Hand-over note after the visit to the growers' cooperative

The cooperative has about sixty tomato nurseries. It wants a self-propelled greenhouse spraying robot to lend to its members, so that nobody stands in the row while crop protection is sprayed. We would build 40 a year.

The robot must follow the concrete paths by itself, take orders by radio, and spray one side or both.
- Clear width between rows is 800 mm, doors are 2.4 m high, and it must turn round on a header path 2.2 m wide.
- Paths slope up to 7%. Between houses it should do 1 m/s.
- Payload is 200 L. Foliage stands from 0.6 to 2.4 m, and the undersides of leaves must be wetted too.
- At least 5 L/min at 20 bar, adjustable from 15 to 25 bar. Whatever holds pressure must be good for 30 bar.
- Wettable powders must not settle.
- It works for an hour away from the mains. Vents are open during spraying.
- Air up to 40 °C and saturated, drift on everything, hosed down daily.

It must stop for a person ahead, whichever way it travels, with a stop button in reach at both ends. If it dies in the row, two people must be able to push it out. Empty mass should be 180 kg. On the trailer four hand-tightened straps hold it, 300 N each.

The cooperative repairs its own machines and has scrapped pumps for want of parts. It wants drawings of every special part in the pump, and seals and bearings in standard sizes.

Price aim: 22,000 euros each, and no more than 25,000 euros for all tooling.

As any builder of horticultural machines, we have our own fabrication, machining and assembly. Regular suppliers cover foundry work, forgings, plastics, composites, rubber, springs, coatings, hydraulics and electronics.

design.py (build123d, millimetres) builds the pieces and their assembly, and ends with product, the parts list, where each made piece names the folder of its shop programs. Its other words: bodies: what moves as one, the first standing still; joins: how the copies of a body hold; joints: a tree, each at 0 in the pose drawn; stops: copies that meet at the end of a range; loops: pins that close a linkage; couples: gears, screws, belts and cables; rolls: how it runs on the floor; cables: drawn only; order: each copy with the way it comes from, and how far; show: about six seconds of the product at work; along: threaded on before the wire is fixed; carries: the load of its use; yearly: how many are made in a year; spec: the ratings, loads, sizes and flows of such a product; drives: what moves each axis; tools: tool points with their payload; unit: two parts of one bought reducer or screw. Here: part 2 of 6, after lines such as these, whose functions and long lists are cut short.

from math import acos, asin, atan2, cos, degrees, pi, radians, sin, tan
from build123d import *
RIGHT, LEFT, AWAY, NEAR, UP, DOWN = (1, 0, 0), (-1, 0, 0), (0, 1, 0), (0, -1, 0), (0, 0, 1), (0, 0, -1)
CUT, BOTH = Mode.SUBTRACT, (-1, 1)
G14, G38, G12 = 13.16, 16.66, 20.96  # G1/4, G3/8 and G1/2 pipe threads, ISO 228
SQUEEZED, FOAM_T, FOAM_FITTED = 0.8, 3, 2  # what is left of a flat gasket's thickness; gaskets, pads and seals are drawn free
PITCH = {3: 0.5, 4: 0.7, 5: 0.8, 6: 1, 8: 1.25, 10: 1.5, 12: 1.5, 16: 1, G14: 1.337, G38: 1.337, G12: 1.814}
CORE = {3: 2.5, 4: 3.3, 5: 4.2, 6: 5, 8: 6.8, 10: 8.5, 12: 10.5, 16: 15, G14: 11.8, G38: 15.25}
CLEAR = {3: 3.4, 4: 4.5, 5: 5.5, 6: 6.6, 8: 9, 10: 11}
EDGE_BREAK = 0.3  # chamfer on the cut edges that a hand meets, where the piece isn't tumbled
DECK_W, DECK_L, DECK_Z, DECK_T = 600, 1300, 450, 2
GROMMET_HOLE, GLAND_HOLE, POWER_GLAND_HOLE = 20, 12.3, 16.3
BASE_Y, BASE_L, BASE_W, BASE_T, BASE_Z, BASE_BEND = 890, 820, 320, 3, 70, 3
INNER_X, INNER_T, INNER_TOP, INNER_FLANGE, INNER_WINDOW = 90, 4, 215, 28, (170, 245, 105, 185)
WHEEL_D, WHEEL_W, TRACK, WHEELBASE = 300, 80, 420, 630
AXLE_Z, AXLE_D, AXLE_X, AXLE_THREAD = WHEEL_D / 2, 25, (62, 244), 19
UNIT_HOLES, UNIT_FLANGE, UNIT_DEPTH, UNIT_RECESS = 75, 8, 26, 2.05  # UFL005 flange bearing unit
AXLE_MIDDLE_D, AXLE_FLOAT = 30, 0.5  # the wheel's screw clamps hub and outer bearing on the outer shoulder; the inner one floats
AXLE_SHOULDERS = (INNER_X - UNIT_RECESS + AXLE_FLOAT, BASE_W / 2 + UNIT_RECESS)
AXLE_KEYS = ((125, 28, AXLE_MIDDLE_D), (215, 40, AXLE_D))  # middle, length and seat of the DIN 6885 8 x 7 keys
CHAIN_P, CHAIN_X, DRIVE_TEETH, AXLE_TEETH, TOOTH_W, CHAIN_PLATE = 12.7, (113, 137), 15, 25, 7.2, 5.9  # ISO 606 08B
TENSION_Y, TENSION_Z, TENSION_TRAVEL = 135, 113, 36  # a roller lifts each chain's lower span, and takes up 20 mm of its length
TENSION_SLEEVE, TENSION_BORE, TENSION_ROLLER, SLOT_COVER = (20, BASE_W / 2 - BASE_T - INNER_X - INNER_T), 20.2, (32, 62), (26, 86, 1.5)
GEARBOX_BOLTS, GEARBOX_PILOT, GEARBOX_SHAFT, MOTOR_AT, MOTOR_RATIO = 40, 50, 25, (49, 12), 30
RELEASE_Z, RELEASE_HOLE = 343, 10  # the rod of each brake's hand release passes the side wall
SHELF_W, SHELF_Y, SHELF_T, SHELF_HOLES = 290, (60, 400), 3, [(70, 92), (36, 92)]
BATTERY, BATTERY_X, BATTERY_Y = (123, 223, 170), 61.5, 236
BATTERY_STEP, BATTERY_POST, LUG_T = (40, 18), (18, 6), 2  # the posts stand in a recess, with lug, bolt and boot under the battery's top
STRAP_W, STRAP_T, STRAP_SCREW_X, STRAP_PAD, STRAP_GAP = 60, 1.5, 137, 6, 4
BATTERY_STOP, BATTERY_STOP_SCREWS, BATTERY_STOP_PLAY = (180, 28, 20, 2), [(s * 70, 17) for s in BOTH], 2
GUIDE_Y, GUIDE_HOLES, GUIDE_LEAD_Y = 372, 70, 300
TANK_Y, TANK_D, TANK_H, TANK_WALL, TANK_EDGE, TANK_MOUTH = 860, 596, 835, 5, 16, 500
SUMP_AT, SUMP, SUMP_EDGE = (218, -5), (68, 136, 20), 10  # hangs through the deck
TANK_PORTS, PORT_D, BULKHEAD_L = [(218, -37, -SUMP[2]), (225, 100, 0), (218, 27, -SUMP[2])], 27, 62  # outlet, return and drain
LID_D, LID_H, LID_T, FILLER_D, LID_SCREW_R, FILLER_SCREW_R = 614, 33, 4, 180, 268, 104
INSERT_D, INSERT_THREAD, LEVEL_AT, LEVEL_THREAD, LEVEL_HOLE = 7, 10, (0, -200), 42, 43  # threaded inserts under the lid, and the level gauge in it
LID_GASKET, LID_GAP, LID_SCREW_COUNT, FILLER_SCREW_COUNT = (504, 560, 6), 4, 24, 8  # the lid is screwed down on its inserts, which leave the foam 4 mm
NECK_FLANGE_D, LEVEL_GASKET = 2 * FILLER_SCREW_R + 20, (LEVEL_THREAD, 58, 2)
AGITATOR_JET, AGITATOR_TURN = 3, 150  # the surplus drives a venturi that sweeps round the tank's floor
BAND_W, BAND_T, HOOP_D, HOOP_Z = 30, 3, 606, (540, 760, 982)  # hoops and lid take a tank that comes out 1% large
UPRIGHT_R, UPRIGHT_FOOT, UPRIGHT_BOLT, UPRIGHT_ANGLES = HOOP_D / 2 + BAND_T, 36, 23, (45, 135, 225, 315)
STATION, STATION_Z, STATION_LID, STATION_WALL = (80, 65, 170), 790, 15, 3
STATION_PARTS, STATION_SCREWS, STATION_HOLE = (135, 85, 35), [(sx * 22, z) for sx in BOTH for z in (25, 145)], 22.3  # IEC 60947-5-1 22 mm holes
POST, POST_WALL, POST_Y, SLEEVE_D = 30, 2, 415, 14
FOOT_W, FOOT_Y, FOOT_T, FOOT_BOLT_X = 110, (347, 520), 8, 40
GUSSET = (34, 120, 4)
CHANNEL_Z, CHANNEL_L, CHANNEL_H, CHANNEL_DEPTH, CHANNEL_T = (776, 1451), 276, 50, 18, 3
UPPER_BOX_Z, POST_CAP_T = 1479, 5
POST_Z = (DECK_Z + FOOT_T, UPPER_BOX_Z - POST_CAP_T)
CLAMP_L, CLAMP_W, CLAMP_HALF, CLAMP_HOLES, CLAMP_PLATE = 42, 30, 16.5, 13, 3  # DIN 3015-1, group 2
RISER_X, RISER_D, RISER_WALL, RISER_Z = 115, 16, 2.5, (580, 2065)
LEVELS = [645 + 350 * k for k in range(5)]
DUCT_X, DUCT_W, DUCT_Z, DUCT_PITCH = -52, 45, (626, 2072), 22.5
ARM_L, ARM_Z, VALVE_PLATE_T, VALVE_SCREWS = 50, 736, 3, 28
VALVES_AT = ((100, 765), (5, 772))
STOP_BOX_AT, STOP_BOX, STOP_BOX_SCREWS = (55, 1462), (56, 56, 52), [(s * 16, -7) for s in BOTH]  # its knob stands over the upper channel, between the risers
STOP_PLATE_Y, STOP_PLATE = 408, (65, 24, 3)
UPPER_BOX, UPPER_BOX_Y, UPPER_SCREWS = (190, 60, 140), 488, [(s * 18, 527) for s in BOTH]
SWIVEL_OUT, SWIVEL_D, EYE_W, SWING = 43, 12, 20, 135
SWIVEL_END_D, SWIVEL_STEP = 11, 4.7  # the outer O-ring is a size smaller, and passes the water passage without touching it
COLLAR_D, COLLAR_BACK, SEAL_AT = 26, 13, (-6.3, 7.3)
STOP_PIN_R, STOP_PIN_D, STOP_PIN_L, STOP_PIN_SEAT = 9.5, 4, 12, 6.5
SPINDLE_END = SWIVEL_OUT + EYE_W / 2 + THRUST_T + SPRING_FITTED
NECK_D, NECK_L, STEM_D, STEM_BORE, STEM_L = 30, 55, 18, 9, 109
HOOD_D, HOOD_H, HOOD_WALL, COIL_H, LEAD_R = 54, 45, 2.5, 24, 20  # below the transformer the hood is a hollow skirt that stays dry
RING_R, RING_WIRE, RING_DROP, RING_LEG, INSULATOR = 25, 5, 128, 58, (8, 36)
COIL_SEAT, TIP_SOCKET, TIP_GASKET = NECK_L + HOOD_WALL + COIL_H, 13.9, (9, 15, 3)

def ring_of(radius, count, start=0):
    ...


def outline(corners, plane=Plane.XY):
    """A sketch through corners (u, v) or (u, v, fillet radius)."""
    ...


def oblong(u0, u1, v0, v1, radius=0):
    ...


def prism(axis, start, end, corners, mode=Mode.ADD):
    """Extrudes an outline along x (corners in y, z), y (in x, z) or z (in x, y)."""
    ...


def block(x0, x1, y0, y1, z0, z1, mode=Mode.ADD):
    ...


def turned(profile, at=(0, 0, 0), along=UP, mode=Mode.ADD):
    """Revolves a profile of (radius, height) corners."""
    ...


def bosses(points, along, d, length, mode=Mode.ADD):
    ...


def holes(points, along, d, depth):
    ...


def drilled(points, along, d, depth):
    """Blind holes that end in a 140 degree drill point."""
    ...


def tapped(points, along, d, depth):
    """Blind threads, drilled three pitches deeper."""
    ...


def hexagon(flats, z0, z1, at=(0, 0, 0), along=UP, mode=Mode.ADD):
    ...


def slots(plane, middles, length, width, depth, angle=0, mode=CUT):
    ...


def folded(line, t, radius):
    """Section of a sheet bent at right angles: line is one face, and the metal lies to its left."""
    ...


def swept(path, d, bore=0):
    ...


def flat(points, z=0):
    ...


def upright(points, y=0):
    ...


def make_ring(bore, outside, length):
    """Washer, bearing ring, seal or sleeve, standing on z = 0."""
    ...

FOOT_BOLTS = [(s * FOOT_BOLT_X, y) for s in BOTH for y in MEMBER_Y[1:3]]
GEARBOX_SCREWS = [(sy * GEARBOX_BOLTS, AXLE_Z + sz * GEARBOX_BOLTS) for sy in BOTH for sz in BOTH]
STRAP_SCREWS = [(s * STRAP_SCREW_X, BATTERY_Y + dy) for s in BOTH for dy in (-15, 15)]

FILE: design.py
def make_battery_stop():
    length, foot, high, t = BATTERY_STOP
    with BuildPart() as stop:
        prism("x", -length / 2, length / 2, folded([(0, high), (0, 0), (foot, 0)], t, t))
        slots(Plane.XY, BATTERY_STOP_SCREWS, CLEAR[5] + 2 * BATTERY_STOP_PLAY, CLEAR[5], t, 90)
    return stop.part


STRAP_INSIDE = (BATTERY_X + BATTERY[0] / 2 + STRAP_GAP, BATTERY[2] + STRAP_GAP)


def make_battery_strap():
    (side, top), toe = STRAP_INSIDE, SHELF_W / 2
    with BuildPart() as strap:
        prism("y", -STRAP_W / 2, STRAP_W / 2, folded([(-toe, 0), (-side, 0), (-side, top), (side, top), (side, 0), (toe, 0)], STRAP_T, STRAP_T))
        holes([(x, y - BATTERY_Y, 0) for x, y in STRAP_SCREWS], UP, CLEAR[5], STRAP_T)
    return strap.part


def make_strap_pad():
    """Lines the strap, and takes up the batteries' tolerance."""
    (side, top), t, low = STRAP_INSIDE, STRAP_PAD, 40
    with BuildPart() as pad:
        half = [(side - t, top - t), (side - t, low), (side, low), (side, top, STRAP_T)]
        prism("y", -25, 25, half + [(-c[0], *c[1:]) for c in half[::-1]])
    return pad.part


def axle_profile():
    r, big, length = AXLE_D / 2 - 0.01, AXLE_MIDDLE_D / 2 - 0.01, AXLE_X[1] - AXLE_X[0]
    inner, outer = [x - AXLE_X[0] for x in AXLE_SHOULDERS]
    return [(0, 0), (r - 1, 0), (r, 1), (r, inner), (big - 0.5, inner), (big, inner + 0.5), (big, outer - 0.5), (big - 0.5, outer), (r, outer), (r, length - 1), (r - 1, length), (0, length)]


def make_axle():
    with BuildPart() as axle:
        turned(axle_profile())
        for middle, length, d in AXLE_KEYS:
            slots(Plane.XZ.offset(d / 2 - 4), [(0, middle - AXLE_X[0])], length, 8, 5, 90)
        tapped([(0, 0, AXLE_X[1] - AXLE_X[0])], DOWN, 8, AXLE_THREAD)
    return axle.part


def make_bearing_housing():
    with BuildPart() as housing:
        with BuildSketch():
            Circle(30)
            with Locations((-UNIT_HOLES / 2, 0), (UNIT_HOLES / 2, 0)):
                Circle(10)
            make_hull()
        extrude(amount=UNIT_FLANGE)
        turned([(0, 0), (29, 0), (28, 16), (0, 16)])
        turned([(0, 0), (17.1, 0), (17.1, 2), (20, 2), (20, 14), (17.1, 14), (17.1, 16), (0, 16)], mode=CUT)
        holes([(s * UNIT_HOLES / 2, 0, 0) for s in BOTH], UP, 10, UNIT_FLANGE)
    return housing.part


def make_bearing_insert():
    with BuildPart() as insert:
        turned([(12.5, UNIT_RECESS), (19.95, UNIT_RECESS), (19.95, 13.95), (17, 13.95), (17, 17), (18.5, 17), (18.5, UNIT_DEPTH), (12.5, UNIT_DEPTH)])
        holes([(0, 0, UNIT_DEPTH - 4.5)], AWAY, 5, 20)
    return insert.part


def pitch_radius(teeth):
    return CHAIN_P / 2 / sin(pi / teeth)


def sprocket_teeth(teeth, z):
    r = pitch_radius(teeth)
    with BuildSketch(Plane.XY.offset(z)) as row:
        Circle(r + 3)
        with PolarLocations(r, teeth):
            Polygon((-4.3, -1.6), (-2, -3.9), (4, -6.2), (4, 6.2), (-2, 3.9), (-4.3, 1.6), align=None, mode=CUT)
    extrude(row.sketch, TOOTH_W / 2, both=True)


HUB_WALL = 11


def make_sprocket(teeth, rows, hub, bore, screw_z):
    """Finished bore with an 8 mm keyway and a set screw; the first row of teeth lies at z = 0."""
    r = bore / 2 + HUB_WALL
    with BuildPart() as sprocket:
        turned([(0, -TOOTH_W / 2), (r, -TOOTH_W / 2), (r, hub), (0, hub)])
        for z in rows:
            sprocket_teeth(teeth, z)
            bosses([(0, 0, z - 7)], UP, 2 * (pitch_radius(teeth) - CHAIN_PLATE) - 0.1, 14)
        holes([(0, 0, -8)], UP, bore, 42)
        block(-4, 4, -bore / 2 - 3.3, 0, -8, 34, CUT)
        holes([(0, 0, screw_z)], AWAY, 6, r + 1)
    return sprocket.part


def chain_spans(out=0):
    """The straight runs from drive sprocket to tension roller, to axle sprocket and back, that far outside the pitch line."""
    wheels = [(Vector(0, 0), pitch_radius(DRIVE_TEETH)), (Vector(TENSION_Y, TENSION_Z - AXLE_Z), -TENSION_ROLLER[0] / 2 - CHAIN_PLATE), (Vector(WHEELBASE / 2, 0), pitch_radius(AXLE_TEETH))]
    spans = []
    for (a, first), (b, second) in zip(wheels, wheels[1:] + wheels[:1]):
        side = (b - a).normalized().rotate(Axis.Z, -90 - degrees(asin((second - first) / (b - a).length)))
        spans.append((a + side * (first + out), b + side * (second + out)))
    return spans


def chain_outline(z, out):
    spans = chain_spans(out)
    with BuildSketch(Plane.XY.offset(z)) as sketch:
        with BuildLine():
            for (start, end), (onward, _) in zip(spans, spans[1:] + spans[:1]):
                Line(start, end)
                TangentArc(end, onward, tangent=end - start)
        make_face()
    return sketch.sketch


def make_chain():
    """70 links between the drive sprocket at the origin and an axle sprocket along +x; its rollers are drawn on the free spans"""
    clear = 29
    rollers = [a + (b - a).normalized() * (clear + CHAIN_P * k) for a, b in chain_spans() for k in range(int(((b - a).length - 2 * clear) / CHAIN_P) + 1)]
    with BuildPart() as chain:
        for z in (-TOOTH_W / 2 - 3.3, TOOTH_W / 2 + 0.3):
            extrude(chain_outline(z, CHAIN_PLATE), 3, dir=UP)
            extrude(chain_outline(z, -CHAIN_PLATE), 3, dir=UP, mode=CUT)
        bosses([(p.X, p.Y, -4) for p in rollers], UP, 8.5, 8)
        bosses([(p.X, p.Y, -8.3) for p in rollers], UP, 4.4, 16.6)
    return chain.part


def two_lobes(plane, first, second, centres):
    """Two circles and their tangents: radius first at the origin, second at centres along x."""
    a = acos((first - second) / abs(centres))
    way = 1 if centres > 0 else -1
    on = lambda x, r, s: (x + way * r * cos(a), s * r * sin(a))
    with BuildSketch(plane) as sketch:
        with BuildLine():
            ThreePointArc(on(0, first, 1), (-way * first, 0), on(0, first, -1))
            Line(on(0, first, -1), on(centres, second, -1))
            ThreePointArc(on(centres, second, -1), (centres + way * second, 0), on(centres, second, 1))
            Line(on(centres, second, 1), on(0, first, 1))
        make_face()
    return sketch.sketch


HUB_X = BASE_W / 2 + UNIT_DEPTH


def make_wheel_rim():
    """z = 0 is the middle of the tyre."""
    start, end = HUB_X - TRACK / 2, AXLE_X[1] + 1 - TRACK / 2
    with BuildPart() as rim:
        turned([(12.5, start), (21, start), (21, 2), (73, 2), (73, -33), (84, -33), (84, -31), (75, -31), (75, 31), (84, 31), (84, 33), (73, 33), (73, 6), (21, 6), (21, end), (12.5, end)])
        block(-4, 4, -15.8, 0, start, end, CUT)
        holes(flat(ring_of(48, 5), 2), UP, 26, 4)
    return rim.part


def make_tyre():
    r, h = WHEEL_D / 2, WHEEL_W / 2
    side = [(75, 31), (84, 31), (90, h - 3), (110, h, 30), (r, h - 1, 16)]
    with BuildPart() as tyre:
        turned([(c[0], -c[1], *c[2:]) for c in side] + side[::-1])
        with PolarLocations(r + 2, 18):
            with Locations((0, 0, h - 8)):
                Box(20, 16, 44, mode=CUT)
        with PolarLocations(r + 2, 18, 10):
            with Locations((0, 0, 8 - h)):
                Box(20, 16, 44, mode=CUT)
    return tyre.part


MOTOR_X, MOTOR_FACE, MOTOR_FLANGE = MOTOR_AT[0] - INNER_X, 55, 12
MOTOR_SCREWS = [(MOTOR_X + sx * 33, MOTOR_AT[1] + sy * 33) for sx in BOTH for sy in BOTH]


def make_gearbox_case():
    """Gearbox and motor share one origin: the middle of the mounting face, with the output along +x."""
    with BuildPart() as case:
        prism("x", -82, 0, oblong(-68, 68, -68, MOTOR_FACE, 6))
        bosses([(0, 0, 0)], RIGHT, GEARBOX_PILOT, 3)
        holes([(-72, 0, 0)], RIGHT, 92, 56)
        holes([(-78, 0, 0)], RIGHT, GEARBOX_SHAFT + 0.06, 81)
        holes([(MOTOR_X, MOTOR_AT[1], 30)], UP, 20.06, 25)
        holes([(0, v, z - AXLE_Z) for v, z in GEARBOX_SCREWS], LEFT, 8, 15)
        holes(flat(MOTOR_SCREWS, MOTOR_FACE), DOWN, 5, 9.5)
    return case.part


def make_gearbox_output():
    r = GEARBOX_SHAFT / 2
    with BuildPart() as shaft:
        turned([(0, -77.9), (r, -77.9), (r, -34), (41, -34), (41, -22), (16, -22), (16, -16.1), (r, -16.1), (r, 53), (r - 1, 54), (0, 54)], along=RIGHT)
        slots(Plane.XY.offset(4 - r), [(sum(CHAIN_X) / 2 - INNER_X, 0)], AXLE_KEYS[0][1], 8, -5)
    return shaft.part


def make_gearbox_input():
    """The hypoid pinion; its hub takes the flat of the motor's shaft."""
    with BuildPart() as pinion:
        turned([(0, 18), (6, 18), (6, 41), (10, 41), (10, MOTOR_FACE - 0.1), (6, MOTOR_FACE - 0.1), (6, 43), (0, 43)], (MOTOR_X, MOTOR_AT[1], 0))
        block(MOTOR_X + 5, MOTOR_X + 7, MOTOR_AT[1] - 4, MOTOR_AT[1] + 4, 43, MOTOR_FACE - 0.1)
    return pinion.part


def make_motor_stator():
    x, y = MOTOR_X, MOTOR_AT[1]
    with BuildPart() as stator:
        prism("z", MOTOR_FACE, MOTOR_FACE + MOTOR_FLANGE, oblong(x - 41, x + 41, y - 41, y + 41, 8))
        turned([(0, 67), (39, 67), (39, 173), (41, 173), (41, 185), (0, 185)], (x, y, 0))
        turned([(0, 55), (6.03, 55), (6.03, 68), (25.5, 68), (25.5, 172), (6.03, 172), (6.03, 185), (0, 185)], (x, y, 0), mode=CUT)
        holes(flat(MOTOR_SCREWS, MOTOR_FACE), UP, CLEAR[5], MOTOR_FLANGE)
        bosses([(x + 36, y, 150)], RIGHT, 18, 14)
    return stator.part


def make_motor_rotor():
    x, y = MOTOR_X, MOTOR_AT[1]
    with BuildPart() as rotor:
        turned([(0, 43.5), (6, 43.5), (6, 68.1), (9, 68.1), (9, 80), (25, 80), (25, 160), (9, 160), (9, 171.9), (6, 171.9), (6, 198), (30, 198), (30, 203), (6, 203), (6, 236), (0, 236)], (x, y, 0))
        block(x + 5, x + 7, y - 4, y + 4, 43, MOTOR_FACE, CUT)
    return rotor.part


RELEASE_LUG = (MOTOR_X + 52, MOTOR_AT[1], RELEASE_Z - AXLE_Z)


def make_motor_brake():
    """Pulled out by its knob, the hand release latches and frees the wheels; its lever is drawn as part of the brake"""
    x, y, z = MOTOR_X, *RELEASE_LUG[1:]
    with BuildPart() as brake:
        turned([(7, 185), (38, 185), (38, 220, 2), (7, 220), (7, 203.3), (31, 203.3), (31, 197.7), (7, 197.7)], (x, y, 0))
        bosses([(x + 35, y, 208)], RIGHT, 10, 12)
        prism("x", x + 35, RELEASE_LUG[0], oblong(y - 7, y + 7, z - 7, z + 7, 2))
        holes([RELEASE_LUG], LEFT, 6, 12)
    return brake.part


RELEASE_SWITCH = (MOTOR_X + 38, MOTOR_X + 58, MOTOR_AT[1] - 17, MOTOR_AT[1] - 7, RELEASE_LUG[2] - 7, RELEASE_LUG[2] + 7)


def make_release_switch():
    """Its contact is open while the brake is released by hand."""
    with BuildPart() as switch:
        block(*RELEASE_SWITCH)
    return switch.part


def make_release_knob():
    """A rod that screws into the brake's lever at z = 0."""
    with BuildPart() as knob:
        turned([(0, -10), (3, -10), (3, 68), (7, 68), (7, 76), (13, 78), (13, 86, 4), (0, 86)])
    return knob.part


def make_motor_encoder():
    x, y = MOTOR_X, MOTOR_AT[1]
    with BuildPart() as encoder:
        turned([(6.5, 220), (24, 220), (24, 242, 3), (0, 242), (0, 237), (6.5, 237)], (x, y, 0))
        bosses([(x + 21, y, 231)], RIGHT, 10, 12)
    return encoder.part


BATTERY_POSTS = [(s * 36, (BATTERY[1] - BATTERY_STEP[0]) / 2) for s in BOTH]
POST_SEAT = BATTERY[2] - BATTERY_STEP[1]
FUSE_BOLTS, LUG_L = 2 * (BATTERY_X - BATTERY_POSTS[1][0]), 24  # ISO 8820-5 SF51


def make_battery():
    w, length, h = BATTERY
    with BuildPart() as battery:
        prism("z", 0, h, oblong(-w / 2, w / 2, -length / 2, length / 2, 4))
        block(-w / 2, w / 2, length / 2 - BATTERY_STEP[0], length / 2, POST_SEAT, h, CUT)
        bosses(flat(BATTERY_POSTS, POST_SEAT), UP, *BATTERY_POST)
        holes(flat(BATTERY_POSTS, POST_SEAT + BATTERY_POST[1]), DOWN, 8, 12)
    return battery.part


def make_cable_lug():
    """The lead leaves along +y."""
    with BuildPart() as lug:
        bosses([(0, 0, 0)], UP, 17, LUG_T)
        block(-4, 4, 0, 14, 0, LUG_T)
        bosses([(0, 12, 3)], AWAY, 8, LUG_L - 12)
        holes([(0, 0, 0)], UP, 8.4, LUG_T)
    return lug.part


def make_main_fuse():
    """Bolted across the inner posts, it is the link between the two batteries."""
    eyes = [(s * FUSE_BOLTS / 2, 0, 0) for s in BOTH]
    with BuildPart() as fuse:
        bosses(eyes, UP, 17, LUG_T)
        block(-FUSE_BOLTS / 2, FUSE_BOLTS / 2, -4, 4, 0, LUG_T)
        prism("x", -14, 14, oblong(-9.5, 9.5, -4, 7, 2))
        holes(eyes, UP, 8.4, LUG_T)
    return fuse.part


def make_terminal_boot():
    """Grips a battery's post, and covers its lug and bolt; it is open toward +y."""
    r = BATTERY_POST[0] / 2
    with BuildPart() as boot:
        turned([(r - 0.25, 0), (r + 2, 0), (r + 2, 17, 2), (0, 17), (0, 15), (r - 0.25, 15)])
        block(-4.2, 4.2, 0, r + 3, 0, 13.5, CUT)
    return boot.part


def make_device(foot, body, screws, posts, post_d=9):
    """A switchgear unit on a 3 mm foot: sizes (x, y) and (x, y, z), screw holes, and terminal posts on its top."""
    with BuildPart() as device:
        prism("z", 0, 3, oblong(-foot[0] / 2, foot[0] / 2, -foot[1] / 2, foot[1] / 2, 3))
        prism("z", 3, body[2], oblong(-body[0] / 2, body[0] / 2, -body[1] / 2, body[1] / 2, 3))
        bosses(flat(posts, body[2]), UP, post_d, 8)
        holes(flat(screws), UP, CLEAR[4], 3)
    return device.part


DRIVER_POSTS = [(17 * k - 59.5, -45) for k in range(8)] + [(x, 45) for x in (-55, -30, 0, 30, 55)]
FUSE_POSTS = [(0, y) for y in (-18, 0, 18)]  # charging, feed and control
CONTACTOR_POSTS = [(-15, 0), (15, 0), (0, 16), (0, -16)]
WAYS = ("spare", "24 V", "charge", "far loop", "release", "edge", "far sonar 1", "far sonar 2", "minus", "earth", "CAN high", "CAN low", "ready", "coil", "run", "supply", "near loop", "near sonar 1", "near sonar 2", "engine", "near edge")
TERMINAL_POSTS = {way: (0, 7.5 * (k - 10)) for k, way in enumerate(WAYS)}


def make_panel_part(d, behind, head):
    """Switch, lamp or sensor with a threaded barrel; the panel's face is z = 0."""
    with BuildPart() as part:
        turned([(0, -behind), (d / 2, -behind), (d / 2, 0), *head, (0, head[-1][1])])
    return part.part


def make_guide_sensor():
    with BuildPart() as sensor:
        prism("z", -25, 0, oblong(-82, 82, -17, 17, 4))
        bosses([(0, -17, -14)], NEAR, 12, 8)
        holes([(s * GUIDE_HOLES, 0, 0) for s in BOTH], DOWN, CLEAR[4], 25)
    return sensor.part


# ---------------------------------------------------------------- tank and cage

def tank_profile(inset=0):
    r, edge = TANK_D / 2 - inset, TANK_EDGE - inset
    return [(0, inset), (r, inset, edge), (r, TANK_H - inset, edge), (0, TANK_H - inset)]


LID_SCREWS, FILLER_SCREWS = ring_of(LID_SCREW_R, LID_SCREW_COUNT), ring_of(FILLER_SCREW_R, FILLER_SCREW_COUNT, 45)


def sump_corners(inset=0):
    (x, y), (w, length, _) = SUMP_AT, SUMP
    return oblong(x - w / 2 + inset, x + w / 2 - inset, y - length / 2 + inset, y + length / 2 - inset, 24 - inset)


def tank_body(inset=0):
    """The tank's outside, or its inside at that inset; the sump has 3 degrees of draft."""
    with BuildPart() as body:
        turned(tank_profile(inset))
        extrude(outline(sump_corners(inset), Plane.XY.offset(inset)), SUMP[2], dir=DOWN, taper=3)
        floor = body.faces().filter_by(Plane.XY).sort_by(Axis.Z)[1]
        fillet(floor.inner_wires()[0].edges(), SUMP_EDGE - TANK_WALL + inset)
        fillet(body.faces().sort_by(Axis.Z)[0].edges(), SUMP_EDGE - inset)
    return body.part


def make_tank():
    outside, inside = tank_body(), tank_body(TANK_WALL)
    with BuildPart() as tank:
        add(outside)
        add(inside, mode=CUT)
        holes([(0, 0, TANK_H)], DOWN, TANK_MOUTH, TANK_WALL)
        holes(TANK_PORTS, UP, PORT_D, TANK_WALL)
        holes(flat(LID_SCREWS, TANK_H), DOWN, INSERT_D, TANK_WALL)
    return tank.part


def make_tank_insert():
    """Pressed up through the tank's roof, and closed at its foot; z = 0 is its flange's face."""
    r, top = INSERT_D / 2 + 0.04, TANK_WALL + LID_GAP
    with BuildPart() as insert:
        turned([(0, -3), (6, -3), (6, 0), (r, 0), (r, top - 0.5), (r - 0.4, top), (0, top)])
        holes([(0, 0, top)], DOWN, 5, INSERT_THREAD)
    return insert.part


def make_lid_gasket():
    bore, outside, t = LID_GASKET
    with BuildPart() as gasket:
        turned(oblong(bore / 2, outside / 2, 0, t))
        holes(flat(LID_SCREWS), UP, INSERT_D + 0.5, t)
    return gasket.part


def make_neck_gasket():
    with BuildPart() as gasket:
        turned(oblong(FILLER_D / 2, NECK_FLANGE_D / 2, 0, FOAM_T))
        holes(flat(FILLER_SCREWS), UP, CLEAR[5], FOAM_T)
    return gasket.part


def lid_profile(inset=0):
    """z = 0 lies on the gasket; the skirt has 3 degrees of draft."""
    r, rim = LID_D / 2 - inset, LID_T - LID_H
    return [(0, rim), (r, rim), (r - (LID_H - inset) * tan(radians(3)), LID_T - inset, 14 - inset), (0, LID_T - inset)]


def make_tank_lid():
    with BuildPart() as lid:
        turned(lid_profile())
        turned(lid_profile(LID_T), mode=CUT)
        holes([(0, 0, 0)], UP, FILLER_D, LID_T)
        holes(flat([LEVEL_AT]), UP, LEVEL_HOLE, LID_T)
        holes(flat(LID_SCREWS + FILLER_SCREWS), UP, CLEAR[5], LID_T)
    return lid.part


CAP_THREAD_D, CAP_PITCH, CAP_SKIRT, CAP_GASKET = FILLER_D + 4, 4, 15, (FILLER_D - 16, FILLER_D + 3, 2)
NECK_H, NECK_BORE, NECK_LEDGE = 20, 164, 17


def make_filler_neck():
    r, flange = NECK_BORE / 2, NECK_FLANGE_D / 2
    with BuildPart() as neck:
        turned([(r, 0), (flange, 0), (flange, 4), (CAP_THREAD_D / 2, 4), (CAP_THREAD_D / 2, NECK_H), (r + 4, NECK_H), (r + 4, NECK_LEDGE), (r, NECK_LEDGE)])
        holes(flat(FILLER_SCREWS), UP, CLEAR[5], 4)
    return neck.part


def make_filler_basket():
    r = NECK_BORE / 2 - 0.2
    with BuildPart() as basket:
        turned([(0, -150), (r - 16, -150), (r, 0), (r, NECK_LEDGE), (r + 4, NECK_LEDGE), (r + 4, NECK_H), (r - 2, NECK_H), (r - 2, 0), (r - 18, -148), (0, -148)])
        holes(flat(ring_of(25, 8) + ring_of(50, 16), -150), UP, 8, 2)
    return basket.part


def make_filler_cap():
    """Screws on the neck; z = 0 bears on its gasket."""
    r = CAP_THREAD_D / 2
    with BuildPart() as cap:
        turned([(2, 0), (r, 0), (r, -CAP_SKIRT), (r + 4, -CAP_SKIRT), (r + 4, 4, 3), (2, 4)])
        for angle in (0, 90):
            slots(Plane.XY.offset(4), ring_of(50, 2, angle), 60, 10, 5, angle, Mode.ADD)
    return cap.part


def make_level_gauge():
    """A float on a stem turns the dial, with a tick for each 25 L and a long one at 200 L; float and pointer are drawn as part of it"""
    foot = TANK_WALL + 10 - TANK_H - LID_GAP - LID_T
    with BuildPart() as gauge:
        turned([(0, foot), (6, foot), (6, foot + 5), (18, foot + 5, 6), (18, foot + 65, 6), (6, foot + 65), (6, -16), (LEVEL_THREAD / 2, -16), (LEVEL_THREAD / 2, 0), (30, 0), (30, 22, 2), (26, 22), (26, 19), (0, 19)])
        for k in range(9):
            slots(Plane.XY.offset(19), ring_of(20, 1, 225 - 27 * k), 10 if k == 8 else 5, 1, -0.3, 225 - 27 * k)
        slots(Plane.XY.offset(19), ring_of(7, 1, 225), 20, 2, 1, 225, Mode.ADD)
    return gauge.part


DRAIN_SOCKET, DRAIN_BALL = 12, -22


def make_drain_cock():
    """Screws on a bulkhead, whose end is z = 0; drawn shut, with its spindle along +x."""
    with BuildPart() as cock:
        hexagon(32, -4, DRAIN_SOCKET)
        turned([(0, -70), (9.5, -70), (9.5, -42), (16, -38), (16, -4), (0, -4)])
        bosses([(0, 0, DRAIN_BALL)], RIGHT, 10, 20)
        bosses([(0, 0, DRAIN_BALL)], RIGHT, 7, 25)
        bosses([(23, 0, DRAIN_BALL)], RIGHT, 9, 2)
        holes([(0, 0, 0)], UP, 26, DRAIN_SOCKET)
        holes([(0, 0, 0)], DOWN, 14, 12)
        holes([(0, 0, -70)], UP, 14, 38)
    return cock.part


def make_bulkhead():
    """G3/8 through the tank's floor; z = 0 bears on its gasket."""
    with BuildPart() as bulkhead:
        turned([(G38 / 2, -BULKHEAD_L), (13, -BULKHEAD_L), (13, 0), (22, 0), (22, BULKHEAD_HEAD), (G38 / 2, BULKHEAD_HEAD)])
    return bulkhead.part


AGITATOR_Z, BULKHEAD_HEAD = 20, 5


def make_agitator():
    """G3/8 at the origin. Its jet, along +x, draws four times its own flow through the venturi; its non-return valve is drawn open."""
    at = (0, 0, AGITATOR_Z)
    d, flats, _ = PORT_ENDS[13]
    with BuildPart() as agitator:
        male_port(d=d)
        hexagon(flats, 0, 6)
        turned([(0, 6), (10, 6), (10, AGITATOR_Z + 10, 5), (0, AGITATOR_Z + 10)])
        turned([(0, 0), (8, 0), (8, 18), (3, 30), (0, 30)], at, RIGHT)
        turned([(12, 34), (14, 34), (14, 38), (7, 48), (7, 56), (11, 100), (9, 100), (4.5, 56), (4.5, 48)], at, RIGHT)
        for s in BOTH:
            prism("z", AGITATOR_Z - 1.5, AGITATOR_Z + 1.5, [(12, s * 6), (17, s * 6), (34, s * 12.3), (37, s * 12.3), (37, s * 13.7), (30, s * 13.7), (12, s * 7.5)])
        holes([(0, 0, -9)], UP, 8, AGITATOR_Z + 13)
        holes([at], RIGHT, 8, 16)
        holes([at], RIGHT, AGITATOR_JET, 30)
    return agitator.part

def make_hoop():
    with BuildPart() as hoop:
        turned(oblong(HOOP_D / 2, HOOP_D / 2 + BAND_T, 0, BAND_W))
        chamfer(hoop.edges().filter_by(GeomType.CIRCLE), EDGE_BREAK)
    return hoop.part


def make_upright():
    with BuildPart() as bar:
        prism("y", -BAND_W / 2, BAND_W / 2, folded([(0, HOOP_Z[-1] + BAND_W / 2 - DECK_Z), (0, 0), (UPRIGHT_FOOT, 0)], BAND_T, BAND_T))
        holes([(UPRIGHT_BOLT, 0, 0)], UP, CLEAR[8], BAND_T)
    return bar.part


def make_station_plate():
    """Welded on the two upper hoops."""
    low, high, w = HOOP_Z[1] - BAND_W / 2, HOOP_Z[2] + BAND_W / 2, STATION[0] / 2 - 5
    half = [(BAND_W / 2, low, 3), (BAND_W / 2, low + BAND_W, 5), (w, STATION_Z + 10, 8), (w, STATION_Z + STATION[2] - 10, 8), (BAND_W / 2, high - BAND_W, 5), (BAND_W / 2, high, 3)]
    with BuildPart() as plate:
        prism("y", 0, BAND_T, half + [(-c[0], *c[1:]) for c in half[::-1]])
        holes([(x, 0, STATION_Z + z) for x, z in STATION_SCREWS], AWAY, 4, BAND_T)
    return plate.part


STATION_CORNERS = [(sx * (STATION[0] / 2 - 8), z) for sx in BOTH for z in (8, STATION[2] - 8)]
STATION_SEAM, STATION_GLAND_Y = STATION[1] - STATION_LID, 26


def station_shell(start, end, room):
    """One half of the station's enclosure, from y = start to end, hollow between the two y of room."""
    w, h, t = STATION[0] / 2, STATION[2], STATION_WALL
    prism("y", start, end, oblong(-w, w, 0, h, 6))
    prism("y", *room, oblong(t - w, w - t, t, h - t, 3), CUT)
    bosses(upright(STATION_CORNERS, room[0]), AWAY, 12, room[1] - room[0])


def make_station_box():
    """Its back is y = 0, and its underside z = 0."""
    with BuildPart() as box:
        station_shell(0, STATION_SEAM, (STATION_WALL, STATION_SEAM))
        holes(upright(STATION_CORNERS, STATION_SEAM), NEAR, 4, 12)
        holes(upright(STATION_SCREWS), AWAY, CLEAR[4], STATION_WALL)
        holes([(0, STATION_GLAND_Y, 0)], UP, POWER_GLAND_HOLE, STATION_WALL)
    return box.part


def make_station_lid():
    with BuildPart() as lid:
        station_shell(STATION_SEAM, STATION[1], (STATION_SEAM, STATION[1] - STATION_WALL))
        holes(upright(STATION_CORNERS, STATION_SEAM), AWAY, CLEAR[4], STATION_LID)
        holes([(0, STATION[1], z) for z in STATION_PARTS], NEAR, STATION_HOLE, STATION_WALL)
    return lid.part


# ---------------------------------------------------------------- mast

def square_tube(length):
    prism("z", 0, length, oblong(-POST / 2, POST / 2, -POST / 2, POST / 2, 3))
    inside = POST / 2 - POST_WALL
    prism("z", 0, length, oblong(-inside, inside, -inside, inside, 3 - POST_WALL), CUT)


def make_post():
    with BuildPart() as post:
        square_tube(POST_Z[1] - POST_Z[0])
        holes([(0, -POST / 2, z - POST_Z[0]) for z in CHANNEL_Z], AWAY, SLEEVE_D + 0.2, POST)
    return post.part


def make_post_sleeve():
    return make_ring(CLEAR[8], SLEEVE_D, POST)


def make_valve_arm():
    with BuildPart() as arm:
        square_tube(ARM_L)
    return arm.part


def make_post_foot():
    with BuildPart() as foot:
        prism("z", 0, FOOT_T, oblong(-FOOT_W / 2, FOOT_W / 2, FOOT_Y[0] - POST_Y, FOOT_Y[1] - POST_Y, 8))
        holes([(x, y - POST_Y, 0) for x, y in FOOT_BOLTS], UP, CLEAR[8], FOOT_T)
    return foot.part


def make_gusset():
    wide, high, t = GUSSET
    with BuildPart() as gusset:
        prism("y", -t / 2, t / 2, [(6, 0), (wide, 0), (wide, 12), (8, high), (0, high), (0, 6)])
    return gusset.part


VALVE_PLATE_SCREWS = [(VALVES_AT[0][0], VALVES_AT[0][1] + s * VALVE_SCREWS) for s in BOTH] + [(VALVES_AT[1][0] + s * VALVE_SCREWS, VALVES_AT[1][1]) for s in BOTH]
STOP_PLATE_SCREWS = [(STOP_BOX_AT[0] + x, STOP_BOX_AT[1] + z) for x, z in STOP_BOX_SCREWS]


def make_valve_plate():
    right = [(21, 715), (21, 752), (90, 752), (90, 728), (110, 728), (110, 800), (90, 800), (90, 788)]
    crest = [(27, 788), (27, 797), (14, 808), (-14, 808), (-27, 797), (-27, 788)]
    left = [(-35, 788), (-35, 752), (-21, 752), (-21, 715)]
    with BuildPart() as plate:
        prism("y", 0, VALVE_PLATE_T, [(x, z, 3) for x, z in right + crest + left])
        holes(upright(VALVE_PLATE_SCREWS), AWAY, CLEAR[4], VALVE_PLATE_T)
        holes([(0, 0, ARM_Z)], AWAY, 6, VALVE_PLATE_T)  # vents the arm
    return plate.part


def make_stop_plate():
    """Welded to the post's right side, behind the upper channel."""
    length, high, t = STOP_PLATE
    root, tip, top = POST / 2, POST / 2 + length, STOP_BOX_AT[1]
    with BuildPart() as plate:
        prism("y", 0, t, [(root, top - high), (tip, top - high, 4), (tip, top, 4), (root, top)])
        holes(upright(STOP_PLATE_SCREWS), AWAY, CLEAR[4], t)
    return plate.part


def make_stop_box():
    """Its back is y = 0, and its top z = 0."""
    w, deep, high = STOP_BOX
    with BuildPart() as box:
        prism("z", -high, 0, oblong(-w / 2, w / 2, 0, deep, 5))
        turned([(0, 0), (8, 0), (8, 12), (5, 17), (0, 17)], (0, deep / 2, -high), DOWN)
        holes(upright(STOP_BOX_SCREWS), AWAY, 4, 9)
    return box.part


def make_stop_knob():
    with BuildPart() as knob:
        turned([(0, 0), (15, 0), (15, 10), (11, 10), (11, 18), (20, 18), (20, 30, 8), (0, 30)])
    return knob.part


def make_valve_plug():
    """Two-way sealed connector in a holder, which is stuck on z = 0; it lies along x."""
    with BuildPart() as plug:
        prism("z", 0, 2, oblong(-12, 12, -9, 9, 2))
        prism("x", -19, 19, oblong(-7, 7, 2, 11, 3))
    return plug.part


def make_cable_tie():
    """Round the post, and the leads behind its right corner."""
    loop = lambda h: [(-h, -h, h - 12), (h, -h, h - 12), (h + 11, h + 11, h - 12), (-h, h, h - 12)]
    with BuildPart() as tie:
        prism("z", -2, 2, loop(POST / 2 + 1.2))
        block(-POST / 2 - 6, -POST / 2, 2, 9, -3, 3)
        prism("z", -3, 3, loop(POST / 2), CUT)
    return tie.part


def make_post_cap():
    with BuildPart() as cap:
        prism("z", 0, POST_CAP_T, [(-POST / 2, -POST / 2), (POST / 2, -POST / 2), (30, 70, 20), (30, 130, 5), (-30, 130, 5), (-30, 70, 20)])
        holes([(x, y - POST_Y, 0) for x, y in UPPER_SCREWS], UP, CLEAR[5], POST_CAP_T)
    return cap.part


CLAMP_SCREWS = [s * RISER_X + t * CLAMP_HOLES for s in BOTH for t in BOTH]
CLAMP_FACE, CLAMP_NUT = oblong(-CLAMP_L / 2, CLAMP_L / 2, -CLAMP_W / 2, CLAMP_W / 2, 3), (11.6, 7.5)


def make_clamp_channel():
    h = CHANNEL_H / 2
    with BuildPart() as channel:
        prism("x", -CHANNEL_L / 2, CHANNEL_L / 2, folded([(-CHANNEL_DEPTH, -h), (0, -h), (0, h), (-CHANNEL_DEPTH, h)], CHANNEL_T, CHANNEL_T))
        holes([(0, 0, 0)], NEAR, CLEAR[8], CHANNEL_T)
        holes([(DUCT_X, 0, 0)], NEAR, 3, CHANNEL_T)
    return channel.part


def make_pipe_clamp():
    """One half of a DIN 3015 clamp for 16 mm tube; the halves stand 0.6 apart, so the bolts squeeze the tube."""
    with BuildPart() as clamp:
        prism("y", 0.3, CLAMP_HALF, CLAMP_FACE)
        holes([(s * CLAMP_HOLES, CLAMP_HALF, 0) for s in BOTH], NEAR, CLAMP_NUT[0] + 0.4, CLAMP_NUT[1] + 0.5)
        holes([(0, 0, -CLAMP_W / 2)], UP, RISER_D, CLAMP_W)
        holes([(s * CLAMP_HOLES, 0, 0) for s in BOTH], AWAY, CLEAR[6], CLAMP_HALF)
    return clamp.part


def make_clamp_base():
    """DIN 3015 weld plate."""
    with BuildPart() as base:
        prism("y", 0, CLAMP_PLATE, CLAMP_FACE)
        bosses([(s * CLAMP_HOLES, CLAMP_PLATE, 0) for s in BOTH], AWAY, *CLAMP_NUT)
        holes([(s * CLAMP_HOLES, 0, 0) for s in BOTH], AWAY, 6, CLAMP_PLATE + CLAMP_NUT[1])
    return base.part


def make_clamp_cover():
    with BuildPart() as cover:
        prism("y", 0, CLAMP_PLATE, CLAMP_FACE)
        holes([(s * CLAMP_HOLES, 0, 0) for s in BOTH], AWAY, CLEAR[6], CLAMP_PLATE)
    return cover.part


DUCT_SLOTS = [CHANNEL_Z[0] + DUCT_PITCH * k for k in range(-6, 58)]
BRANCH_Z = [DUCT_SLOTS[k] for k in (0, 16, 30, 46, 61)]


def make_branch_plug():
    with BuildPart() as plug:
        prism("z", -7, 7, oblong(0, 9, 0, 20, 1))
    return plug.part


def make_duct():
    w = DUCT_W / 2
    with BuildPart() as duct:
        prism("z", 0, DUCT_Z[1] - DUCT_Z[0], [(-w, 0), (w, 0), (w, 28), (w - 1.5, 28), (w - 1.5, 1.5), (1.5 - w, 1.5), (1.5 - w, 28), (-w, 28)])
        with Locations(*[(0, 0, z - DUCT_Z[0]) for z in DUCT_SLOTS]):
            Box(18, 4, 6.5, mode=CUT)
        with Locations(*[(0, 20, z - DUCT_Z[0]) for z in DUCT_SLOTS]):
            Box(DUCT_W, 18, 10, mode=CUT)
    return duct.part


def make_duct_lid():
    w = DUCT_W / 2
    with BuildPart() as lid:
        prism("z", 0, DUCT_Z[1] - DUCT_Z[0], [(-w - 1, 24), (-w, 24), (-w, 28), (w, 28), (w, 24), (w + 1, 24), (w + 1, 29.5), (-w - 1, 29.5)])
    return lid.part


def make_riser():
    with BuildPart() as riser:
        turned(oblong(RISER_D / 2 - RISER_WALL, RISER_D / 2, 0, RISER_Z[1] - RISER_Z[0]))
        holes([(0, 0, z - RISER_Z[0]) for z in LEVELS], NEAR, 5, RISER_D)
    return riser.part


def riser_plug_profile():
    r = RISER_D / 2 - RISER_WALL - 0.05
    return [(0, -6), (r - 0.5, -6), (r, -5.5), (r, 0), (RISER_D / 2, 0), (RISER_D / 2, 2), (RISER_D / 2 - 1, 3), (0, 3)]


def make_riser_plug():
    with BuildPart() as plug:
        turned(riser_plug_profile())
    return plug.part


RISER_FOOT, FOOT_THREAD = (-45, 16), 12


def riser_foot_profile():
    low, high = RISER_FOOT
    return [(0, low), (10, low), (11, low + 1), (11, low + 32), (10, low + 33), (10, high - 0.5), (9.5, high), (0, high)]


def make_riser_foot():
    low, high = RISER_FOOT
    with BuildPart() as foot:
        turned(riser_foot_profile())
        holes([(0, 0, low)], UP, CORE[G14], high - low)
        holes([(0, 0, low)], UP, G14, FOOT_THREAD)
        holes([(0, 0, 0)], UP, RISER_D + 0.1, high)
        for s in BOTH:  # spanner flats
            block(-12, 12, *sorted((s * 9.5, s * 12)), low + 14, low + 28, CUT)
    return foot.part


# ---------------------------------------------------------------- nozzles

STOP_PIN_AT = (STOP_PIN_R * sin(radians(SWING / 2)), STOP_PIN_R * cos(radians(SWING / 2)))
STUB_GROOVES = [(SWIVEL_OUT + at - width / 2, width, d - 2.4) for at, width, d in ((SEAL_AT[0], 2, SWIVEL_D), (0, 4, SWIVEL_D), (SEAL_AT[1], 2, SWIVEL_END_D))]
STUB_THREAD = 10


def stub_profile():
    r, small, face, step, end = SWIVEL_D / 2 - 0.03, SWIVEL_END_D / 2 - 0.03, SWIVEL_OUT - EYE_W / 2, SWIVEL_OUT + SWIVEL_STEP, SPINDLE_END
    return [(0, -COLLAR_BACK), (COLLAR_D / 2 - 2, -COLLAR_BACK), (COLLAR_D / 2, 2 - COLLAR_BACK), (COLLAR_D / 2, face), (r, face), (r, step - 1), (small, step), (small, end - 0.5), (small - 0.2, end),
            (3.2, end), (3.2, end + 2), (4, end + 2), (4, end + STUB_THREAD - 1), (3, end + STUB_THREAD), (0, end + STUB_THREAD)]


def make_stub_cap():
    """Pushed over the back of a stub's collar, which is z = 0."""
    r = COLLAR_D / 2
    with BuildPart() as cap:
        turned([(0, 0), (r - 2, 0), (r - 0.35, 1.65), (r - 0.35, 4.8), (r + 1.5, 4.8), (r + 1.5, -2, 4), (0, -2)])
    return cap.part


def make_swivel_stub():
    """The riser runs through it along y; the nozzle turns on its spindle."""
    with BuildPart() as stub:
        turned(stub_profile())
        for start, width, d in STUB_GROOVES:
            turned(oblong(d / 2, SWIVEL_D, start, start + width), mode=CUT)
        drilled([(0, 0, -COLLAR_BACK)], UP, 5, COLLAR_BACK + SWIVEL_OUT + 2)
        holes([(0, -COLLAR_D / 2, 0)], AWAY, RISER_D + 0.1, COLLAR_D)
        holes([(0, 0, SWIVEL_OUT)], NEAR, 3, SWIVEL_D)
        drilled([(*STOP_PIN_AT, SWIVEL_OUT - EYE_W / 2)], DOWN, STOP_PIN_D - 0.025, STOP_PIN_SEAT)
    return stub.part


STOP_SLOT, EYE_FLAT = (STOP_PIN_D + 0.2, STOP_PIN_L - STOP_PIN_SEAT + 0.5), COLLAR_D / 2 + 1
LEAD_IN, EYE_STEP = (SWIVEL_D - SWIVEL_END_D) / 2, EYE_W / 2 + SWIVEL_STEP


def stem_profile():
    r, seat = NECK_D / 2, -COIL_SEAT
    return [(0, -STEM_L), (7, -STEM_L), (8, 1 - STEM_L), (8, seat - 1.5), (7, seat - 1.5), (7, seat + 1.5), (STEM_D / 2, seat + 1.5), (STEM_D / 2, -NECK_L), (r, -NECK_L), (r, r, 10), (0, r)]


def make_nozzle_stem():
    with BuildPart() as stem:
        turned(stem_profile())
        for s in BOTH:
            block(-NECK_D, NECK_D, *sorted((s * EYE_W / 2, s * NECK_D)), -EYE_FLAT, NECK_D, CUT)
        r, cone = SWIVEL_D / 2, LEAD_IN / tan(radians(30))  # each O-ring enters its bore by a 30 degree cone
        turned([(0, 0), (r + LEAD_IN, 0), (r, cone), (r, EYE_STEP), (r - LEAD_IN, EYE_STEP + cone), (r - LEAD_IN, EYE_W), (0, EYE_W)], (0, EYE_W / 2, 0), NEAR, CUT)
        drilled([(0, 0, -STEM_L)], UP, STEM_BORE, STEM_L - 3)
        with BuildSketch(Plane.XZ.offset(-EYE_W / 2)):  # the stop pin runs in this arc
            with BuildLine(mode=Mode.PRIVATE) as arc:
                CenterArc((0, 0), STOP_PIN_R, 90 - SWING / 2, SWING)
            SlotArc(arc.wire(), STOP_SLOT[0])
        extrude(amount=STOP_SLOT[1], dir=NEAR, mode=CUT)
    return stem.part


def hood_profile(inset=0):
    r, draft = HOOD_D / 2 - inset, HOOD_H / 2 * tan(radians(1))  # 1 degree of draft
    return [(0, -inset), (r - draft, -inset, 3.5 - inset), (r + draft, -HOOD_H), (0, -HOOD_H)]


def make_nozzle_hood():
    with BuildPart() as hood:
        turned(hood_profile())
        turned(hood_profile(HOOD_WALL), mode=CUT)
        holes([(0, 0, 0)], DOWN, STEM_D + 0.4, HOOD_WALL)
        holes([(LEAD_R, 0, 0)], DOWN, 6, HOOD_WALL)
    return hood.part


def electrode_path():
    """A leg that is bonded into the transformer, a short curl and an open ring, which lies at z = 0."""
    bend, curl, turn = 7.5, 12, radians(60)
    start, way = Vector(RING_R - curl + curl * cos(turn), -curl * sin(turn)), Vector(sin(turn), cos(turn))
    leg = start - way * bend
    with BuildLine() as path:
        down = Line(leg + Vector(0, 0, RING_LEG), leg + Vector(0, 0, bend))
        TangentArc(down @ 1, start, tangent=DOWN)
        TangentArc(start, (RING_R, 0, 0), tangent=way)
        CenterArc((0, 0), RING_R, 0, 300)
    return path.wire()


LEG = electrode_path() @ 0


def make_electrode():
    with BuildPart() as electrode:
        swept(electrode_path(), RING_WIRE)
    return electrode.part


def make_transformer():
    """Potted step-up transformer and diode; a nut clamps it and the hood on the stem. z = 0 is its top."""
    with BuildPart() as coil:
        turned(oblong(STEM_D / 2 + 0.1, HOOD_D / 2 - HOOD_WALL - 0.8, -COIL_H, 0))
        holes([(LEG.X, LEG.Y, LEG.Z - RING_DROP + NECK_L + HOOD_WALL)], DOWN, RING_WIRE + 0.15, COIL_H)
    return coil.part


def make_spray_tip():
    with BuildPart() as tip:
        hexagon(20, -10, 0)
        turned([(0, -10), (9.8, -10), (9.8, -18), (6, -23), (0, -23)])
        turned([(0, 0), (8, 0), (8, -TIP_SOCKET), (4.5, -TIP_SOCKET), (4.5, -18), (0.5, -21.5), (0.5, -23), (0, -23)], mode=CUT)
    return tip.part


# ---------------------------------------------------------------- valves, fittings and hoses

# Every hose is crimped on the bench to a tail with a union nut at each end. The nut draws the tail into the 60 degree cone of a fitting's nose, ISO 8434-6
UNIONS = {9: (G14, 19), 13: (G12, 24)}  # thread and flats, by the hose's bore
PORT_ENDS = {9: (G14, 19, 9), 13: (G38, 22, 12)}  # the end of a fitting that screws into a port: thread, flats and passage, by the hose's bore
NOSE_L, NUT_Z, COLLAR_Z, HOSE_Z = 10, (-8, 5), (1, 3), 8  # from the nose's end
BARB, FERRULE_LIP, TAIL_WALL, SEAT_DEPTH = 18, 2, 1.25, 3
ELBOW_DROP, SUCTION_DROP, ELBOW_REACH, HOSE_END_L = 18, 36, 22, 18


def male_port(at=(0, 0, 0), along=DOWN, d=G14):
    bosses([at], along, d, 9)


def seat_radius(bore, depth=0):
    return bore / 2 - TAIL_WALL + (SEAT_DEPTH - depth) * tan(radians(30))


def union_nose(at, along, bore, length):
    """A passage of that length, which ends in the thread and the cone for a hose."""
    r = seat_radius(bore, SEAT_DEPTH)
    turned(oblong(0, UNIONS[bore][0] / 2, length - NOSE_L, length), at, along)
    turned([(0, 0), (r, 0), (r, length - SEAT_DEPTH), (seat_radius(bore), length), (0, length)], at, along, CUT)


def make_hose_tail(bore):
    r, inside, collar, (low, high) = bore / 2, seat_radius(bore, SEAT_DEPTH), UNIONS[bore][0] / 2 - 0.6 * PITCH[UNIONS[bore][0]], COLLAR_Z
    cone = [(inside, -2), (seat_radius(bore, 2), -2), (seat_radius(bore), 0), (seat_radius(bore), low), (collar, low), (collar, high)]
    barbs = [c for z in range(HOSE_Z + 3, HOSE_Z + BARB, 5) for c in ((r, z), (r + 0.4, z), (r, z + 4))]
    with BuildPart() as tail:
        turned([*cone, (r + 0.5, high), (r + 0.5, HOSE_Z), (r, HOSE_Z), *barbs, (r - 0.6, HOSE_Z + BARB), (inside, HOSE_Z + BARB)])
    return tail.part


def union_bore(bore):
    holes([(0, 0, NUT_Z[0])], UP, UNIONS[bore][0], COLLAR_Z[1] - NUT_Z[0])
    holes([(0, 0, COLLAR_Z[1])], UP, bore + 1.2, NUT_Z[1] - COLLAR_Z[1])


def make_union_nut(bore):
    with BuildPart() as nut:
        hexagon(UNIONS[bore][1], *NUT_Z)
        union_bore(bore)
    return nut.part


def make_wing_nut():
    with BuildPart() as nut:
        turned([(0, NUT_Z[0]), (12.5, NUT_Z[0]), (12.5, NUT_Z[1], 1.5), (0, NUT_Z[1])])
        prism("z", NUT_Z[0], NUT_Z[0] + 6, oblong(-3, 3, -20, 20, 2.5))
        union_bore(13)
    return nut.part


def make_hand_nut():
    with BuildPart() as nut:
        turned([(0, NUT_Z[0]), (14, NUT_Z[0]), (14, NUT_Z[1], 2), (0, NUT_Z[1])])
        holes(flat(ring_of(15, 6), NUT_Z[0]), UP, 8, NUT_Z[1] - NUT_Z[0])
        union_bore(9)
    return nut.part


def make_ferrule(d, bore):
    """Drawn crimped: its lip grips the tail, and its sleeve squeezes the hose, which begins at z = 0, on the barbs."""
    r, lip = d / 2, bore / 2 + 0.5
    crimps = [c for z in (3, 8, 13) for c in ((r + 1, z), (r + 0.6, z + 0.5), (r + 0.6, z + 2), (r + 1, z + 2.5))]
    with BuildPart() as ferrule:
        turned([(lip, -FERRULE_LIP), (r + 1, -FERRULE_LIP, 1), *crimps, (r + 1, BARB), (r - 0.3, BARB), (r - 0.3, 0), (lip, 0)])
    return ferrule.part


def make_hose_elbow(bore, drop=ELBOW_DROP):
    """G1/4 or G3/8 at the origin; the nose points along +x."""
    r, (d, flats, passage) = UNIONS[bore][1] / 2 + 0.5, PORT_ENDS[bore]
    with BuildPart() as elbow:
        male_port(d=d)
        hexagon(flats, 0, 5)
        turned([(0, 5), (r, 5), (r, drop + r + 3, 4), (0, drop + r + 3)])
        bosses([(0, 0, drop)], RIGHT, UNIONS[bore][0], ELBOW_REACH - NOSE_L)
        union_nose((0, 0, drop), RIGHT, bore, ELBOW_REACH)
        holes([(0, 0, -9)], UP, passage, drop + 15)
    return elbow.part


FILTER_BALL, FILTER_REACH = 33, 52  # with its cock shut, the filter swings clear of the side wall as it is screwed in


def make_suction_filter():
    """G3/8 at the origin, with a ball cock along +x, which is drawn open; a valve shuts its inlet when the bowl is unscrewed."""
    ball, (d, flats, passage) = (FILTER_BALL, 0, ELBOW_DROP), PORT_ENDS[13]
    with BuildPart() as housing:
        male_port(d=d)
        hexagon(flats, 0, 4)
        turned([(0, 4), (15, 4), (15, 33), (24, 33), (24, 43), (21, 43), (20, 115, 6), (0, 115)])
        bosses([(0, 0, ELBOW_DROP)], RIGHT, 24, FILTER_REACH - NOSE_L)
        bosses([ball], NEAR, 10, 17)
        bosses([ball], NEAR, 7, 22)
        bosses([(FILTER_BALL, -20, ELBOW_DROP)], NEAR, 9, 2)
        union_nose((0, 0, ELBOW_DROP), RIGHT, 13, FILTER_REACH)
        holes([(0, 0, -9)], UP, passage, 47)
        holes([(0, 0, 37)], UP, 35, 74)
    return housing.part


def make_hose_end():
    with BuildPart() as end:
        male_port()
        hexagon(19, 0, HOSE_END_L - NOSE_L)
        union_nose((0, 0, -9), UP, 9, 9 + HOSE_END_L)
    return end.part


SOLENOID_L = 90


def make_solenoid_valve():
    """Drawn open; its ports lie along z, and its back at y = -17."""
    h = SOLENOID_L / 2
    with BuildPart() as valve:
        prism("z", -34, 34, oblong(-12, 12, -17, 12, 3))
        hexagon(22, -h, h)
        bosses([(0, 0, -12)], RIGHT, 20, 30)
        bosses([(0, 0, -12)], RIGHT, 12, 68)
        holes([(0, 0, -h)], UP, 6, SOLENOID_L)
        for s in BOTH:
            holes([(0, 0, s * h)], (0, 0, -s), G14, 11)
            holes([(0, -17, s * VALVE_SCREWS)], AWAY, 4, 9)
    return valve.part


def make_solenoid_coil():
    with BuildPart() as coil:
        prism("x", 30, 62, oblong(-16, 16, -45, 12, 4))
        holes([(30, 0, -12)], RIGHT, 12, 32)
    return coil.part


REGULATOR_OUT, REGULATOR_UP, REGULATOR_NOSE = 28, 82, 42


def make_regulator():
    """G1/4 at the origin, pointing along +x into the manifold; surplus leaves by the upper nose."""
    x, z = -REGULATOR_OUT, REGULATOR_UP
    lock_ring = [(0, -26), (17, -26), (17, -20), (15, -20), (15, -17), (14, -17), (14, -16), (15, -16)]
    with BuildPart() as regulator:
        male_port(along=RIGHT)
        bosses([(0, 0, 0)], LEFT, 16, REGULATOR_OUT)
        bosses([(x + 9, 0, 0)], RIGHT, 20, 5)
        turned([(0, -11), (11, -11, 7), (11, 13), (12.5, 13), (12.5, 18), (9, 18), (9, z), (0, z)], (x, 0, 0))
        turned([*lock_ring, (15, -12), (13, -12), (13, -9), (15, -9), (15, 13), (11, 13), (11, REGULATOR_NOSE - NOSE_L), (0, REGULATOR_NOSE - NOSE_L)], (x, 0, z), RIGHT)
        bosses([(x - 26, 0, z)], LEFT, 16, 30)
        union_nose((x - 6, 0, z), RIGHT, 13, REGULATOR_NOSE + 6)
        holes([(9, 0, 0)], LEFT, 8, REGULATOR_OUT + 13)
        holes([(x, 0, 0)], UP, 9, z)
    return regulator.part


def make_regulator_knob():
    with BuildPart() as knob:
        turned([(8, 0), (21, 0), (21, 7), (14, 7), (14, 18), (22, 22), (22, 57, 3), (0, 57), (0, 30), (8, 30)])
        with Locations(*flat(ring_of(23, 12))):
            Cylinder(3.5, 57, align=(Align.CENTER, Align.CENTER, Align.MIN), mode=CUT)
    return knob.part


OUTLET_OUT, OUTLET_UP, OUTLET_COCK_L = 38, 26, 40


def make_outlet_elbow():
    """G1/4 male at the origin, G1/4 female on top."""
    with BuildPart() as elbow:
        male_port(along=LEFT)
        hexagon(21, 0, 10, along=RIGHT)
        bosses([(0, 0, 0)], RIGHT, 18, OUTLET_OUT)
        turned([(0, -10), (10, -10, 8), (10, OUTLET_UP - 6), (11, OUTLET_UP - 6), (11, OUTLET_UP), (0, OUTLET_UP)], (OUTLET_OUT, 0, 0))
        holes([(-9, 0, 0)], RIGHT, 8, OUTLET_OUT + 12)
        holes([(OUTLET_OUT, 0, 0)], UP, 9, OUTLET_UP)
        holes([(OUTLET_OUT, 0, OUTLET_UP)], DOWN, G14, 11)
    return elbow.part


def make_outlet_cock():
    """Drawn open."""
    with BuildPart() as cock:
        male_port()
        hexagon(17, 0, OUTLET_COCK_L - NOSE_L)
        bosses([(0, 0, 19)], LEFT, 9, 22)
        prism("x", -27, -22, oblong(-5, 5, 8, 44, 3))
        union_nose((0, 0, -9), UP, 9, 9 + OUTLET_COCK_L)
    return cock.part


COCK_Z, COCK_REACH = 16, 52


def make_deck_cock():
    """A tee with two ball cocks, drawn open; its G1/4 shank passes through the deck."""
    with BuildPart() as cock:
        bosses([(0, 0, 0)], DOWN, G14, 11)
        hexagon(24, 0, 5)
        turned([(0, 5), (12, 5), (12, 30, 4), (0, 30)])
        for s in BOTH:
            bosses([(0, 0, COCK_Z)], (0, s, 0), 16, 14)
            hexagon(20, 14, COCK_REACH - NOSE_L, (0, 0, COCK_Z), (0, s, 0))
            bosses([(0, s * 30, COCK_Z)], UP, 10, 17)
            bosses([(0, s * 30, COCK_Z)], UP, 7, 22)
            bosses([(0, s * 30, COCK_Z + 20)], UP, 9, 2)
        holes([(0, 0, -11)], UP, 8, COCK_Z + 13)
        for s in BOTH:
            union_nose((0, 0, COCK_Z), (0, s, 0), 9, COCK_REACH)
    return cock.part


def make_cock_lever():
    with BuildPart() as lever:
        bosses([(0, 0, 0)], UP, 14, 6)
        prism("x", -2.5, 2.5, [(-22, 3, 2), (-7, 0), (7, 0), (22, 3, 2), (22, 14, 4), (6, 7), (-6, 7), (-22, 14, 4)])
        holes([(0, 0, 0)], UP, 7, 5)
        holes([(0, 0, 3)], UP, 9, 2)
    return lever.part


CROSS_Z, CROSS_L = -26, 48


def make_cross_fitting():
    """Takes the deck cock's shank from below, and carries the air chamber and the gauge."""
    with BuildPart() as cross:
        prism("z", NOSE_L - CROSS_L, 0, oblong(-15, 15, -12, 12, 3))
        union_nose((0, 0, 0), DOWN, 9, CROSS_L)
        holes([(0, 0, 0)], DOWN, G14, 11)
        holes([(-15, 0, CROSS_Z)], RIGHT, 6, 30)
        for s in BOTH:
            holes([(s * 15, 0, CROSS_Z)], (-s, 0, 0), G14, 10)
    return cross.part


def make_air_chamber():
    with BuildPart() as chamber:
        male_port()
        hexagon(19, 0, 8)
        turned([(0, 8), (24, 8, 12), (24, 90, 20), (0, 90)])
        turned([(0, -9), (3, -9), (3, 11), (21, 11, 9), (21, 87, 17), (0, 87)], mode=CUT)
    return chamber.part


def make_gauge():
    with BuildPart() as gauge:
        male_port()
        hexagon(14, 0, 14)
        turned([(0, -10), (20, -10, 2), (20, 12), (18, 12), (18, 10), (0, 10)], (0, 0, 31), NEAR)
        holes([(0, 0, -9)], UP, 3, 20)
    return gauge.part
